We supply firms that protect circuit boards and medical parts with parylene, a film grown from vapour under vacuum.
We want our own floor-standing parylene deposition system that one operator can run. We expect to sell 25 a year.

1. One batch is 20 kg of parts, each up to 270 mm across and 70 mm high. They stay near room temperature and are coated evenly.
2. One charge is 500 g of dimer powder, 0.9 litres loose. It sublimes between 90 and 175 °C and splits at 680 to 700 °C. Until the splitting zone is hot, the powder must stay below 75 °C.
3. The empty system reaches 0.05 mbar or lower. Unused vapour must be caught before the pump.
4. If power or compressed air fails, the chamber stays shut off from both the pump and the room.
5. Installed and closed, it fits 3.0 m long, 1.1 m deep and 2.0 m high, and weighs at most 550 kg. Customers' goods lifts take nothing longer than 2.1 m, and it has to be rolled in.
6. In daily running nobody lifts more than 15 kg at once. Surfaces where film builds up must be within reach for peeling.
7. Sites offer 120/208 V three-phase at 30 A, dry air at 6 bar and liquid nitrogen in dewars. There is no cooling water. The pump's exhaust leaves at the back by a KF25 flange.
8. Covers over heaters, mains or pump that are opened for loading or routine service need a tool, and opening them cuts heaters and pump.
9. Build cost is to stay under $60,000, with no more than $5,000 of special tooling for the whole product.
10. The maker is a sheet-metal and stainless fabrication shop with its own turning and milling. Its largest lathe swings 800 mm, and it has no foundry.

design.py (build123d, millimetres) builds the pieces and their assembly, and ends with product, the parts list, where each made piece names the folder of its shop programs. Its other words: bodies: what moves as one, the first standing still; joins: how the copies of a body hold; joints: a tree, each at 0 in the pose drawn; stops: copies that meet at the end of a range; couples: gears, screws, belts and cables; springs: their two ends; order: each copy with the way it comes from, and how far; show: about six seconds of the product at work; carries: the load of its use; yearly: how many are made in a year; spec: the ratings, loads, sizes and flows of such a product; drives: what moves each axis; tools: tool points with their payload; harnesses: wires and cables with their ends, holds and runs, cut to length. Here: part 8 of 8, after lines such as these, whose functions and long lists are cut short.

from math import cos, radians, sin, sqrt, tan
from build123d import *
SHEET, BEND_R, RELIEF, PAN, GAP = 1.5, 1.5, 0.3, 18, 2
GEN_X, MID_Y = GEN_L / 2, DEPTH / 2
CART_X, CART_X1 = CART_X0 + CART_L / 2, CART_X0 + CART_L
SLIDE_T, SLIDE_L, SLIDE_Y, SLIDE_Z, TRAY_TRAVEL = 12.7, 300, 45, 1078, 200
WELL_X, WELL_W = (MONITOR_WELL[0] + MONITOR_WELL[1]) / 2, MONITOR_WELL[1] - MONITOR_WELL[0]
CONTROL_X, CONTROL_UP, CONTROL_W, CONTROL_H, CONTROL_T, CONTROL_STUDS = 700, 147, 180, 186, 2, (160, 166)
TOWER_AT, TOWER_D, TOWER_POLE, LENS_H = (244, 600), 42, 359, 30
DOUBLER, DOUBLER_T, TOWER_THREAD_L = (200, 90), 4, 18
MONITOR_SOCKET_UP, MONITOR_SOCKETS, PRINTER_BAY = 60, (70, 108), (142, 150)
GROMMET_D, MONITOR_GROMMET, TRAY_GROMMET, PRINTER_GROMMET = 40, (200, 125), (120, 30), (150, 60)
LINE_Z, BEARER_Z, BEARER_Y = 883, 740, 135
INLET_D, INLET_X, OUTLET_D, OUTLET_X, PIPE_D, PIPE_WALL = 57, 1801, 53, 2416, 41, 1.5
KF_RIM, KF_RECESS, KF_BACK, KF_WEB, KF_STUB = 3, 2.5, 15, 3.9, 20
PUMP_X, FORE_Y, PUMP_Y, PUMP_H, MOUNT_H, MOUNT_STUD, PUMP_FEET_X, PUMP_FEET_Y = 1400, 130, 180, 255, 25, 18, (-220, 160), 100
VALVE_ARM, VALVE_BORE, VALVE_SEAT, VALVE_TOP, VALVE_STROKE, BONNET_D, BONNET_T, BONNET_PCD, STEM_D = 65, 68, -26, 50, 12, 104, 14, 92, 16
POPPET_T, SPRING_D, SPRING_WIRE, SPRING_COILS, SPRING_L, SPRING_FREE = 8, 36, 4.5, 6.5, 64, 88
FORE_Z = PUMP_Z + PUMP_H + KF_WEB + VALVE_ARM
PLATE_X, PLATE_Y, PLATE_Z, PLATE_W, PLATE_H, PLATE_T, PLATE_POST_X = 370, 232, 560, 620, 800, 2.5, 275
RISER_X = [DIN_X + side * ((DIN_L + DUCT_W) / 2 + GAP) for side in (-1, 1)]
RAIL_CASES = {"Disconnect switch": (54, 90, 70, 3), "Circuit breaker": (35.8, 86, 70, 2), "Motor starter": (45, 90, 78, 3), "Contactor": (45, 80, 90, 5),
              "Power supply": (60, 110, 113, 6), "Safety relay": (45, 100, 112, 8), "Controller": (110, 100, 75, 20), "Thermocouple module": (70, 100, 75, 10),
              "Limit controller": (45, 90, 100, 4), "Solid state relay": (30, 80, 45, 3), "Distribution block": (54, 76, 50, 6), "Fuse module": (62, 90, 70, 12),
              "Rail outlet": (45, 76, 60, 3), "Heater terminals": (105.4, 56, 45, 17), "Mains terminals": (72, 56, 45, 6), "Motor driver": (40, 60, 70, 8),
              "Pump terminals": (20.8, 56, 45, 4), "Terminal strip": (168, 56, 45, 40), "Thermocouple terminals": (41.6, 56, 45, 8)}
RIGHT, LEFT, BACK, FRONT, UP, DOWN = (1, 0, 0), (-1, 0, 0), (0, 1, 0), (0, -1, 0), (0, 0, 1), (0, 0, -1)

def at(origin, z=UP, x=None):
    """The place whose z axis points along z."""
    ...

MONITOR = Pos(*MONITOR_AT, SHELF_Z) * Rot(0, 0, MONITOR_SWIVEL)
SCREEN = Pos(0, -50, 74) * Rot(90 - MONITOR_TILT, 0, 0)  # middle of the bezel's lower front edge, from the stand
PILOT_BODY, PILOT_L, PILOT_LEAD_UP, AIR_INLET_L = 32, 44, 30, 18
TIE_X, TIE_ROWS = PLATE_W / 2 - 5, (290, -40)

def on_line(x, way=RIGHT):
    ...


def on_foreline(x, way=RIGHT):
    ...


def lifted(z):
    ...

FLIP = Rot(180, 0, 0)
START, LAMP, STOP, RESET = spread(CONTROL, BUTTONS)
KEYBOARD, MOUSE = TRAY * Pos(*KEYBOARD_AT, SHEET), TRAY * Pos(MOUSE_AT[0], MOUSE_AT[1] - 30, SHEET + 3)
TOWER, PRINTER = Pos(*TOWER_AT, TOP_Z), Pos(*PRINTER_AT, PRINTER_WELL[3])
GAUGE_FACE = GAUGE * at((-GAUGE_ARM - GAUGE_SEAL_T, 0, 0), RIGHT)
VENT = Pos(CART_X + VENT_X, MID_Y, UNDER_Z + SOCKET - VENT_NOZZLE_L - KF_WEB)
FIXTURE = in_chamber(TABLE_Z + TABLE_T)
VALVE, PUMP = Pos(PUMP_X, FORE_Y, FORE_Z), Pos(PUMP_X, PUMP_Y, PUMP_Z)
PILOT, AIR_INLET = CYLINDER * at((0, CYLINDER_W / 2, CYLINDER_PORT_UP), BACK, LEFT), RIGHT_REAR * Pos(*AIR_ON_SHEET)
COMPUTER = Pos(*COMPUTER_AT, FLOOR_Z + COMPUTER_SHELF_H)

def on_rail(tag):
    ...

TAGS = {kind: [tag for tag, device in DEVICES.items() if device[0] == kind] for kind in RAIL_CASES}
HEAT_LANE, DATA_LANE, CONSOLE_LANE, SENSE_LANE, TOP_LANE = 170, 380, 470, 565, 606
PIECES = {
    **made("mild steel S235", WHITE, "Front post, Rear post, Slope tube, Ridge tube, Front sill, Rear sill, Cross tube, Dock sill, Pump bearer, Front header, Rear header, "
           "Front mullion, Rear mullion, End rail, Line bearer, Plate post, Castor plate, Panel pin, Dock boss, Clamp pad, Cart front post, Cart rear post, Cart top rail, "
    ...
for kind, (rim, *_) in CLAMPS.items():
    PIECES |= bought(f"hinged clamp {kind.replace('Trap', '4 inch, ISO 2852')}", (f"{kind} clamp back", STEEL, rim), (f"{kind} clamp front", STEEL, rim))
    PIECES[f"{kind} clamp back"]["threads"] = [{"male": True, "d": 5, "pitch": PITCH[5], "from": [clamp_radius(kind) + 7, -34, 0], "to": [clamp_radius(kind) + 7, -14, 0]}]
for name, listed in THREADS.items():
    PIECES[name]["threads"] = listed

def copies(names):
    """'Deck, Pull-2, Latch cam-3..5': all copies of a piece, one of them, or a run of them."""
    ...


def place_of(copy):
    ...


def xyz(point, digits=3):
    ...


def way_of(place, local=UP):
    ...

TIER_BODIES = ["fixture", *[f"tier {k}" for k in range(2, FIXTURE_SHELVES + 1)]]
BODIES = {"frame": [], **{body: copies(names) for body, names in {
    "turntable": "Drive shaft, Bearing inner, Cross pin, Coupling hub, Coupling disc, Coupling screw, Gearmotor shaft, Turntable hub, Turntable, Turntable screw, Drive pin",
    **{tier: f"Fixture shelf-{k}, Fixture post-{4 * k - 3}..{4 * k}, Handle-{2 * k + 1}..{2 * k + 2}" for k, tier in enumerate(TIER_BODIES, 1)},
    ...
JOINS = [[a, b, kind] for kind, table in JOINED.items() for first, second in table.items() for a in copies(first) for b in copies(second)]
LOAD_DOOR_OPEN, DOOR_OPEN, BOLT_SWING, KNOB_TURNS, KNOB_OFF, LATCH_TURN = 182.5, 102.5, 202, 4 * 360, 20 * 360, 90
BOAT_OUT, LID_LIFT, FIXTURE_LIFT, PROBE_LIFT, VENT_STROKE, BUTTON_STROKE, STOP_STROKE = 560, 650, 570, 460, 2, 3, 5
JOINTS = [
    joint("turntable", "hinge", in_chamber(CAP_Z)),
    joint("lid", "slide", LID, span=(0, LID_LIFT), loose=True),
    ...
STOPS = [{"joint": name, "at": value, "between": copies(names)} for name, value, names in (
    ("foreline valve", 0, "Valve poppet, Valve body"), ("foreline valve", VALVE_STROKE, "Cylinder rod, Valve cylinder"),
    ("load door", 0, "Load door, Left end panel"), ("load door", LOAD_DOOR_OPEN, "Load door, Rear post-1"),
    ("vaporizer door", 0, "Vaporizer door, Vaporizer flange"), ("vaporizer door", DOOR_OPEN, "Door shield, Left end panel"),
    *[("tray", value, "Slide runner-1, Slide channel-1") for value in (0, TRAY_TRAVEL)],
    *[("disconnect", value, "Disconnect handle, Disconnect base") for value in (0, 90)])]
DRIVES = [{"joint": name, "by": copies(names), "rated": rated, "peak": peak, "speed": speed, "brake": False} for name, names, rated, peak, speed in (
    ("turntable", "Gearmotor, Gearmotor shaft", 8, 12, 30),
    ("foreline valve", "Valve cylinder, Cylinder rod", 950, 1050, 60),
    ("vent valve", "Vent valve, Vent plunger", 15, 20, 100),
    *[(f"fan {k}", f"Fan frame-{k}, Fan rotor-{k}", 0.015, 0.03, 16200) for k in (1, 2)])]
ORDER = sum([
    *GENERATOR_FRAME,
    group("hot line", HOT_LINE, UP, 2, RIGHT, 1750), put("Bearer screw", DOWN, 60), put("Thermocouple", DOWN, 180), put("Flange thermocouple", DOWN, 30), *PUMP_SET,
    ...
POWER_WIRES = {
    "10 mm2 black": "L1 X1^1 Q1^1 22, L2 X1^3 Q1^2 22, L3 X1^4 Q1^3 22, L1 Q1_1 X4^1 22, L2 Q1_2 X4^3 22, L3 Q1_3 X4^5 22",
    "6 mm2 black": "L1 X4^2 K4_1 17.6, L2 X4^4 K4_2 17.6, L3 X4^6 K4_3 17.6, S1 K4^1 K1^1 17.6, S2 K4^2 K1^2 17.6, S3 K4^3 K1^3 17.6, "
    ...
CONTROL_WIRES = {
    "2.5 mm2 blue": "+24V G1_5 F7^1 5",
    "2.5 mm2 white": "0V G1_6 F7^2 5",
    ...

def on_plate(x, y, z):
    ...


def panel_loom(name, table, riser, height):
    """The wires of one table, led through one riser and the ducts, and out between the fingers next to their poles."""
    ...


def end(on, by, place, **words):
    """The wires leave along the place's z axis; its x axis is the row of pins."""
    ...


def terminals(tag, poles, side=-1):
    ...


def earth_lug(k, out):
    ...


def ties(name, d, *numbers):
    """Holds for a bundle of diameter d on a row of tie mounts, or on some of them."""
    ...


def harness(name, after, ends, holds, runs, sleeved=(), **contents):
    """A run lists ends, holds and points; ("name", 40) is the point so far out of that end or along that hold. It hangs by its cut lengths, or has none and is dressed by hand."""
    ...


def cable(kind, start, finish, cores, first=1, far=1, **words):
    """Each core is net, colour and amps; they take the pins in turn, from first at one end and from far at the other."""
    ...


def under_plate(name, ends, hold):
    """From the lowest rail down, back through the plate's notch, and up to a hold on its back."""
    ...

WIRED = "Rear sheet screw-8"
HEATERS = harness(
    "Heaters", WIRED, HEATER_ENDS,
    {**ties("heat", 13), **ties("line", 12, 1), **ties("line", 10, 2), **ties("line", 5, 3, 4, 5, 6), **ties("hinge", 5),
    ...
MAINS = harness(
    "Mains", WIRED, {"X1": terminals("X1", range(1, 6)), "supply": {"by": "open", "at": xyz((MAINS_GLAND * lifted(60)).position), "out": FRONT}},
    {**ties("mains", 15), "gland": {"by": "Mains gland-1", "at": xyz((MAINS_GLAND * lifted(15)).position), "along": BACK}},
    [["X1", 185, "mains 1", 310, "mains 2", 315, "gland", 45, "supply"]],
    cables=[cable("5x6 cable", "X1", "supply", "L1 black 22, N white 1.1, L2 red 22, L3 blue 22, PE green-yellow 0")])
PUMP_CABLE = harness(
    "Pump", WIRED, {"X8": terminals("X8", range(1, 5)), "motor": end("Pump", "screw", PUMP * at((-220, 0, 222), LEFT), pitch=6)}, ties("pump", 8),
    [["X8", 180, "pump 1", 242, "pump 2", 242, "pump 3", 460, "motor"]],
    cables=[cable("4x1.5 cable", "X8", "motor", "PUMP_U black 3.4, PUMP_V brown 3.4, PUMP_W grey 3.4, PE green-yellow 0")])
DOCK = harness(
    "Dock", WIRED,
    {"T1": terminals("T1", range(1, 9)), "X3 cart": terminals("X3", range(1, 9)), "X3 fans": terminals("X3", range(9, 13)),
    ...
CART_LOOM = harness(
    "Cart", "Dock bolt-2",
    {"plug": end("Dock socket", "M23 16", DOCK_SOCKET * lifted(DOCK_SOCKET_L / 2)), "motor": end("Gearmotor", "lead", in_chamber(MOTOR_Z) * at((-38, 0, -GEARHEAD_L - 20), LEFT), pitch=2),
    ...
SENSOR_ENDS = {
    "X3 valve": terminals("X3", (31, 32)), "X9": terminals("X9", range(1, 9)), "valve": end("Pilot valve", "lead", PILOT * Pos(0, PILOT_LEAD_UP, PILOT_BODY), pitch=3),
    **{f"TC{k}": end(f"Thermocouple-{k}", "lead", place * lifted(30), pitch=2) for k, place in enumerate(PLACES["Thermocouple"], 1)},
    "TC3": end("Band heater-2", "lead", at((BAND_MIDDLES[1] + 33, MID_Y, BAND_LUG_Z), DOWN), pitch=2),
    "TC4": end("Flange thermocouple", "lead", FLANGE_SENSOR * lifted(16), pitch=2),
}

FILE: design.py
SENSORS = harness(
    "Sensors", WIRED, SENSOR_ENDS,
    {**ties("sense", 11), **ties("bearer", 9, 1, 2, 3), **ties("bearer", 5, 4), **ties("crossing", 7), **ties("vaporizer", 7, 1), **ties("vaporizer", 4, 2)},
    [*[under_plate(name, SENSOR_ENDS, "sense 1") for name in ("X3 valve", "X9")],
     ["sense 1", "sense 2", ("sense 2", 65), ("bearer 1", -105), "bearer 1", "bearer 2", "bearer 3", "bearer 4", ("bearer 4", 80), ("valve", 150), "valve"],
     ["sense 2", ("sense 2", 45), ("crossing 1", -60), "crossing 1", ("crossing 1", 40), ("vaporizer 1", -80), "vaporizer 1", "vaporizer 2", ("vaporizer 2", 50), ("TC4", 60), "TC4"],
     ["vaporizer 1", ("vaporizer 1", 60), ("TC3", 45), "TC3"],
     *[["bearer 3", ("bearer 3", 50), (f"TC{k}", 55), f"TC{k}"] for k in (1, 2)]],
    cables=[cable("2x0.5 cable", "X3 valve", "valve", "FORELINE brown 0.1, 0V blue 0.1", 31),
            *[cable("2x0.22 screened PTFE cable", "X9", f"TC{k}", f"TC{k}+ yellow 0, TC{k}- red 0", 2 * k - 1, d=3.6) for k in (1, 2, 3, 4)]])

AIR = harness(
    "Air", WIRED, {"inlet": end("Air inlet", "fitting", AIR_INLET * FLIP * lifted(AIR_INLET_L)), "pilot": end("Pilot valve", "fitting", PILOT * lifted(PILOT_L))}, ties("air", 6),
    [["inlet", 350, "air 1", 370, "pilot"]], cables=[{"kind": "PU hose 6x4", "d": 6, "from": "inlet", "to": "pilot"}])

BUTTON_ENDS = {name: end(body, "ferrule", place * lifted(-45) * FLIP, pitch=4.5) for name, body, place in (
    ("stop", "Stop body", STOP), ("start", "Button body-1", START), ("reset", "Button body-2", RESET), ("lamp", "Pilot lamp", LAMP))}
SWITCH_POLES = {"door": 27, "left": 33, "right": 37}
CONSOLE_ENDS = {
    **BUTTON_ENDS, "X3 stop": terminals("X3", range(13, 17)), "X3 buttons": terminals("X3", range(17, 23)),
    "X3 tower": {**terminals("X3", range(23, 27)), "fitted_in_place": True},  # the ferrules go on once the lead is through the tower's nut
    "lights": end("Tower pole", "lead", TOWER * lifted(-TOWER_THREAD_L) * FLIP, pitch=1.5),
    **{f"X3 {name}": terminals("X3", range(first, first + 4)) for name, first in SWITCH_POLES.items()},
    **{f"{name} switch": end(copy, "lead", place_of(copy) * Pos(0, 14, -13) * FLIP, pitch=1.5) for name, copy in zip(SWITCH_POLES, copies("Door switch"))},
}
CONSOLE_LOOM = harness(
    "Console", WIRED, CONSOLE_ENDS,
    {**ties("console", 15, 1, 2, 3), **ties("console", 14, 4), **ties("buttons", 12), **ties("panels", 10), **ties("beam", 5), **ties("tower", 5), **ties("interlock", 5)},
    [*[under_plate(name, CONSOLE_ENDS, "console 1") for name in CONSOLE_ENDS if name.startswith("X3")],
     ["console 1", "console 2", "console 3", ("console 3", 100), ("console 4", -50), "console 4", ("console 4", 55), ("buttons 1", -42), "buttons 1"],
     *[["buttons 1", ("buttons 1", 55), (name, 35), name] for name in BUTTON_ENDS],
     ["console 4", ("console 4", 108), ("beam 1", -36), "beam 1", "beam 2", ("beam 2", 50), ("tower 1", 57), "tower 1", "tower 2", ("tower 2", -35), (300, TOWER_AT[1], 1170), ("lights", 43), "lights"],
     ["console 3", ("console 3", 130), (DATA_LANE, PLATE_Y + 32, 800), ("interlock 1", 50), "interlock 1", ("interlock 1", -70), ("door switch", 60), "door switch"],
     ["buttons 1", ("buttons 1", 65), ("panels 1", -60), "panels 1"],
     *[["panels 1", ("panels 1", 35), (name, 70), name] for name in ("left switch", "right switch")]],
    wires=[[net, f"{source}.{first + k}", f"{name}.{k + 1}", "0.5 mm2 white" if net == "0V" else "0.5 mm2 blue", 0.05] for source, first, name, nets in (
        ("X3 stop", 13, "stop", "STOP11 STOP12 STOP21 STOP22"), ("X3 buttons", 17, "start", "+24V START"), ("X3 buttons", 19, "reset", "+24V RESET"), ("X3 buttons", 21, "lamp", "LAMP 0V"))
        for k, net in enumerate(nets.split())],
    cables=[cable("4x0.34 cable", "X3 tower", "lights", "GREEN green 0.05, AMBER orange 0.05, RED red 0.05, 0V white 0.15", 23),
            *[cable("4x0.34 cable", f"X3 {name}", f"{name} switch", "{0}11 brown 0.05, {0}12 white 0.05, {0}21 blue 0.05, {0}22 black 0.05".format(name.upper()), first)
              for name, first in SWITCH_POLES.items()]])

MONITOR_POWER, MONITOR_VIDEO = [MONITOR * SCREEN * at((x, MONITOR_SOCKET_UP, -48), FRONT) for x in MONITOR_SOCKETS]
PRINTER_POWER, PRINTER_DATA = [PRINTER * at((*PRINTER_BAY, PRINTER_GROMMET[1] - SHEET + z), BACK) for z in (-7, 10)]


def past_grommet(k, up):
    """Two points on the way from inside the hood through a grommet."""
    return [xyz((place_of(f"Grommet-{k}") * Pos(0, up, z)).position) for z in (-70, 50)]


def outlet(tag):
    return end(f"Rail outlet-{TAGS['Rail outlet'].index(tag) + 1}", "C13", on_rail(tag) * lifted(RAIL_CASES["Rail outlet"][2]))


CORDS = harness(
    "Desk cords", WIRED, {"X5": outlet("X5"), "X6": outlet("X6"), "monitor": end("Monitor", "C13", MONITOR_POWER), "printer": end("Printer", "C13", PRINTER_POWER)},
    {**{f"edge {k}": {"tie": "Mounting plate-1", "at": on_plate(PLATE_W / 2 + 7, row, -PLATE_T / 2), "along": UP} for k, row in enumerate(sorted(TIE_ROWS), 1)},
     **ties("roof", 12), **ties("cord", 7)},
    [*[[tag, length, (tag, 90), (TIE_X + PLATE_X + 12, 72, 440), ("edge 1", -70), "edge 1"] for tag, length in (("X5", 550), ("X6", 500))],
     ["edge 1", 333, "edge 2", 440, (CONTROL_X, 260, 1020), "roof 1"],
     ["roof 1", 580, ("roof 1", 80), *past_grommet(1, -7), "monitor"],
     ["roof 1", 380, (740, 570, 1180), "cord 1", 202, "cord 2", 285, *past_grommet(3, -7), "printer"]],
    cables=[{"kind": "mains cable", "d": 6.5, "from": tag, "to": name, "amps": 0.3} for tag, name in (("X5", "monitor"), ("X6", "printer"))])
COMPUTER_CORD = harness(
    "Computer cord", WIRED, {"X7": outlet("X7"), "computer": end("Computer", "C13", COMPUTER * at((70, -110, 35), FRONT))}, {},
    [["X7", 485, ("X7", 90), ("computer", 200), "computer"]], cables=[{"kind": "mains cable", "d": 6.5, "from": "X7", "to": "computer", "amps": 0.5}])
NETWORK = harness(
    "Network", WIRED, {"A1": end("Controller", "RJ45", on_rail("A1") * Pos(35, 0, RAIL_CASES["Controller"][2])), "computer": end("Computer", "RJ45", COMPUTER * at((35, -110, 35), FRONT))}, {},
    [["A1", ("A1", 65), (725, 82, 590), ("computer", 130), "computer"]], cables=[{"kind": "Cat6", "d": 5.5, "from": "A1", "to": "computer"}])
DATA = harness(
    "Desk data", WIRED,
    {**{name: end("Computer", by, COMPUTER * at((-100, y, 35), LEFT)) for name, by, y in (("video", "HDMI", -20), ("USB 1", "USB-A", 15), ("USB 2", "USB-A", 45))},
     "monitor": end("Monitor", "HDMI", MONITOR_VIDEO), "printer": end("Printer", "USB-B", PRINTER_DATA), "keyboard": end("Keyboard", "lead", KEYBOARD * at((-110, 140, 14), BACK))},
    {**ties("data", 10), **ties("well", 10), **ties("printer", 4), **ties("tray", 4)},
    [*[[name, (name, 210), ("data 1", -169), "data 1"] for name in ("video", "USB 1", "USB 2")],
     ["data 1", "data 2", "data 3", ("data 3", 138), "well 1"],
     ["well 1", ("well 1", 130), *past_grommet(1, 7), ("monitor", 70), "monitor"],
     ["well 1", ("well 1", 130), ("printer 1", -150), "printer 1", "printer 2", "printer 3", ("printer 3", 40), ("printer", 190), "printer"],
     ["well 1", ("well 1", 110), past_grommet(2, -10)[0], (WELL_X + TRAY_GROMMET[0], 352, 1069), ("tray 1", 20), "tray 1"],
     ["tray 1", 525, (470, 220, 1075), (380, 190, 1070), (300, 270, 1070), (200, 240, 1070), "keyboard"]],
    cables=[{"kind": "HDMI cable", "d": 5.5, "from": "video", "to": "monitor", "amps": 0.05}, {"kind": "USB cable", "d": 4, "from": "USB 1", "to": "printer", "amps": 0.1},
            {"kind": "USB cable", "d": 3.2, "from": "USB 2", "to": "keyboard", "amps": 0.2}])
MOUSE_LEAD = harness(
    "Mouse lead", "Mouse-1", {"mouse": end("Mouse", "lead", MOUSE * at((0, 57, 10), BACK)), "hub": end("Keyboard", "USB-A", KEYBOARD * at((150, 125, 10), RIGHT))}, {},
    [["mouse", ("mouse", 23), "hub"]], cables=[{"kind": "USB cable", "d": 2.8, "from": "mouse", "to": "hub", "amps": 0.1}])

BONDS = [harness(name, WIRED, {"a": a, "b": b}, {}, [["a", *points, "b"]], wires=[["PE", f"a.{pin}", "b.1", "6 mm2 flex green-yellow"]]) for name, a, pin, b, points in (
    ("Main earth", terminals("X1", [6]), 6, earth_lug(3, BACK), [("a", 80)]),
    ("Plate earth", earth_lug(1, DOWN), 1, earth_lug(4, BACK), [(88, 222, 205), (110, 205, 134)]),
    ("Hood earth", earth_lug(2, UP), 1, earth_lug(5, BACK), [(170, 215, 1042)]))]
BONDS += [harness(name, after, {"a": earth_lug(k, out), "b": earth_lug(k + 1, out)}, {}, [["a", 260, *loop, "b"]], wires=[["PE", "a.1", "b.1", "6 mm2 flex green-yellow"]])
          for name, after, k, out, loop in (("Left rear sheet earth", WIRED, 6, RIGHT, [(295, 810, 195), (295, 725, 142)]),
                                            ("Left front panel earth", "Cam screw-2", 8, LEFT, [(600, 18, 145), (600, 98, 145)]),
                                            ("Right front panel earth", "Cam screw-4", 10, LEFT, [(1015, 18, 145), (1015, 98, 145)]),
                                            ("End panel earth", "Cam screw-10", 12, FRONT, [(1734, 465, 145), (1654, 465, 145)]),
                                            ("Right rear sheet earth", "Cam screw-4", 14, RIGHT, [(1165, 810, 195), (1165, 725, 142)]),
                                            ("Load door earth", "Cam screw-11", 16, BACK, [(8, 535, 790), (9, 565, 745), (9, 535, 695)]))]
BONDS += [harness(name, after, {"a": earth_lug(k, out), "b": earth_lug(k + 1, out)}, {}, [["a", length, *loop, "b"]], wires=[["PE", "a.1", "b.1", f"6 mm2 {kind} green-yellow"]])
          for name, after, k, out, kind, length, loop in (("Tube earth", WIRED, 19, RIGHT, "PTFE flex", 260, [(205, 525, 865), (228, 540, 810), (215, 548, 760)]),
                                                          ("Cart earth", "Dock bolt-2", 21, RIGHT, "flex", 200, [(1810, 832, 1035), (1838, 832, 995)]),
                                                          ("Chamber earth", "Chamber bolt-1", 23, RIGHT, "flex", 170, [(2085, 558, 280), (2100, 530, 290), (2085, 506, 315)]))]

HARNESSES = [panel_loom("Panel power", POWER_WIRES, RISER_X[0], 18), panel_loom("Panel control", CONTROL_WIRES, RISER_X[1], 42),
             MAINS, *BONDS, HEATERS, PUMP_CABLE, DOCK, CART_LOOM, SENSORS, AIR, CONSOLE_LOOM, CORDS, COMPUTER_CORD, NETWORK, DATA, MOUSE_LEAD]

MATES = [[copy, f"KF{size} flange", xyz(face.position), way_of(face)] for copy, size, face in (
    ("Furnace outlet-1", 50, on_line(INLET_X - KF_WEB / 2)), ("Inlet nozzle-1", 50, on_line(INLET_X + KF_WEB / 2, LEFT)),
    ("Outlet flange-1", 50, on_line(OUTLET_X - KF_WEB / 2)), ("Trap inlet-1", 50, on_line(OUTLET_X + KF_WEB / 2, LEFT)),
    ("Foreline flange-1", 40, place_of("Foreline flange-1")), ("Valve nozzle-1", 40, on_foreline(PUMP_X + VALVE_ARM)), ("Valve body-1", 40, VALVE * lifted(-VALVE_ARM) * FLIP),
    ("Exhaust flange-2", 25, place_of("Exhaust flange-2")), ("Vent nozzle-1", 16, VENT * lifted(KF_WEB) * FLIP))]
MATES += [["Gauge fitting-1", "face seal 1/4 male", xyz(GAUGE_FACE.position), way_of(GAUGE_FACE)]]

product = {
    "name": "Parylene deposition system",
    "yearly": 25,
    "pieces": PIECES,
    "bodies": BODIES,
    "joins": JOINS,
    "joints": JOINTS,
    "stops": STOPS,
    "couples": [{"follows": "switch shaft", "drive": "disconnect", "ratio": 1, "between": copies("Disconnect shaft, Disconnect handle")}],
    "springs": [{"copy": "Valve spring-1", "from": ["foreline valve", [PUMP_X, FORE_Y, FORE_Z + VALVE_SEAT + POPPET_T]],
                 "to": ["frame", [PUMP_X, FORE_Y, FORE_Z + VALVE_SEAT + POPPET_T + SPRING_L]]}],
    "drives": DRIVES,
    "tools": [{"on": "Turntable-1", "at": xyz(FIXTURE.position), "payload_kg": 25}],
    "carries": [{"on": copies("Fixture shelf"), "newtons": 250}],
    "order": ORDER,
    "harnesses": HARNESSES,
    "show": [
        {"move": {"door latch": LATCH_TURN, "tray": TRAY_TRAVEL, "lid": LID_LIFT, "probe": 300}, "seconds": 1},
        {"move": {"load door": 120, "star knob": KNOB_TURNS, **dict.fromkeys(TIER_BODIES[-3:], 110)}, "seconds": 0.8},
        {"move": {"swing bolt": 90}, "seconds": 0.2},
        {"move": {"vaporizer door": 100}, "seconds": 0.4},
        {"move": {"boat": 400}, "seconds": 0.5},
        {"move": {"boat": 0, **dict.fromkeys(TIER_BODIES[-3:], 0)}, "seconds": 0.7},
        {"move": {"vaporizer door": 0, "turntable": 120}, "seconds": 0.6},
        {"move": {"swing bolt": 0}, "seconds": 0.2},
        {"move": {"star knob": 0, "load door": 0, "lid": 0, "probe": 0}, "seconds": 0.8},
        {"move": {"door latch": 0, "start": BUTTON_STROKE, "foreline valve": VALVE_STROKE}, "seconds": 0.3},
        {"move": {"start": 0, "turntable": 360, "fan 1": 1440, "fan 2": 1440}, "seconds": 1.2, "steady": True},
        {"move": {"foreline valve": 0, "vent valve": VENT_STROKE, "tray": 0}, "seconds": 0.5},
    ],
    "spec": {
        "grams": 450000,
        "volts": 208, "watts": 7000, "rpm": 5, "mbar": 0.02, "range_c": [-196, 700],
        "mates": MATES,
        "vacuum": copies("Chamber shell, Chamber floor, Lid dome, Vaporizer tube, Pyrolysis tube, Trap tube, Foreline, Valve body"),
        "wetted": copies("Boat, Vaporizer tube, Pyrolysis tube, Heat screen, Chamber shell, Baffle, Turntable, Fixture shelf, View pane, Lid seal, Probe tube"),
        "hot": {**dict.fromkeys(copies("Furnace element"), 700), **dict.fromkeys(copies("Band heater, Band flap, Door heater, Outlet heater"), 175), "Neck heater-1": 185},
        "work": [{"drive": "foreline valve", "by": "motor", "out": "foreline valve", "travel": VALVE_STROKE, "rated": 950}],
        "flows": [{"of": "vacuum", "in": [CART_X - 20, MID_Y + 200, LINE_Z], "out": [PUMP_X, FORE_Y, FORE_Z - VALVE_ARM + 10], "open": {"foreline valve": VALVE_STROKE}, "shut": {"foreline valve": 0}}],
    },
}
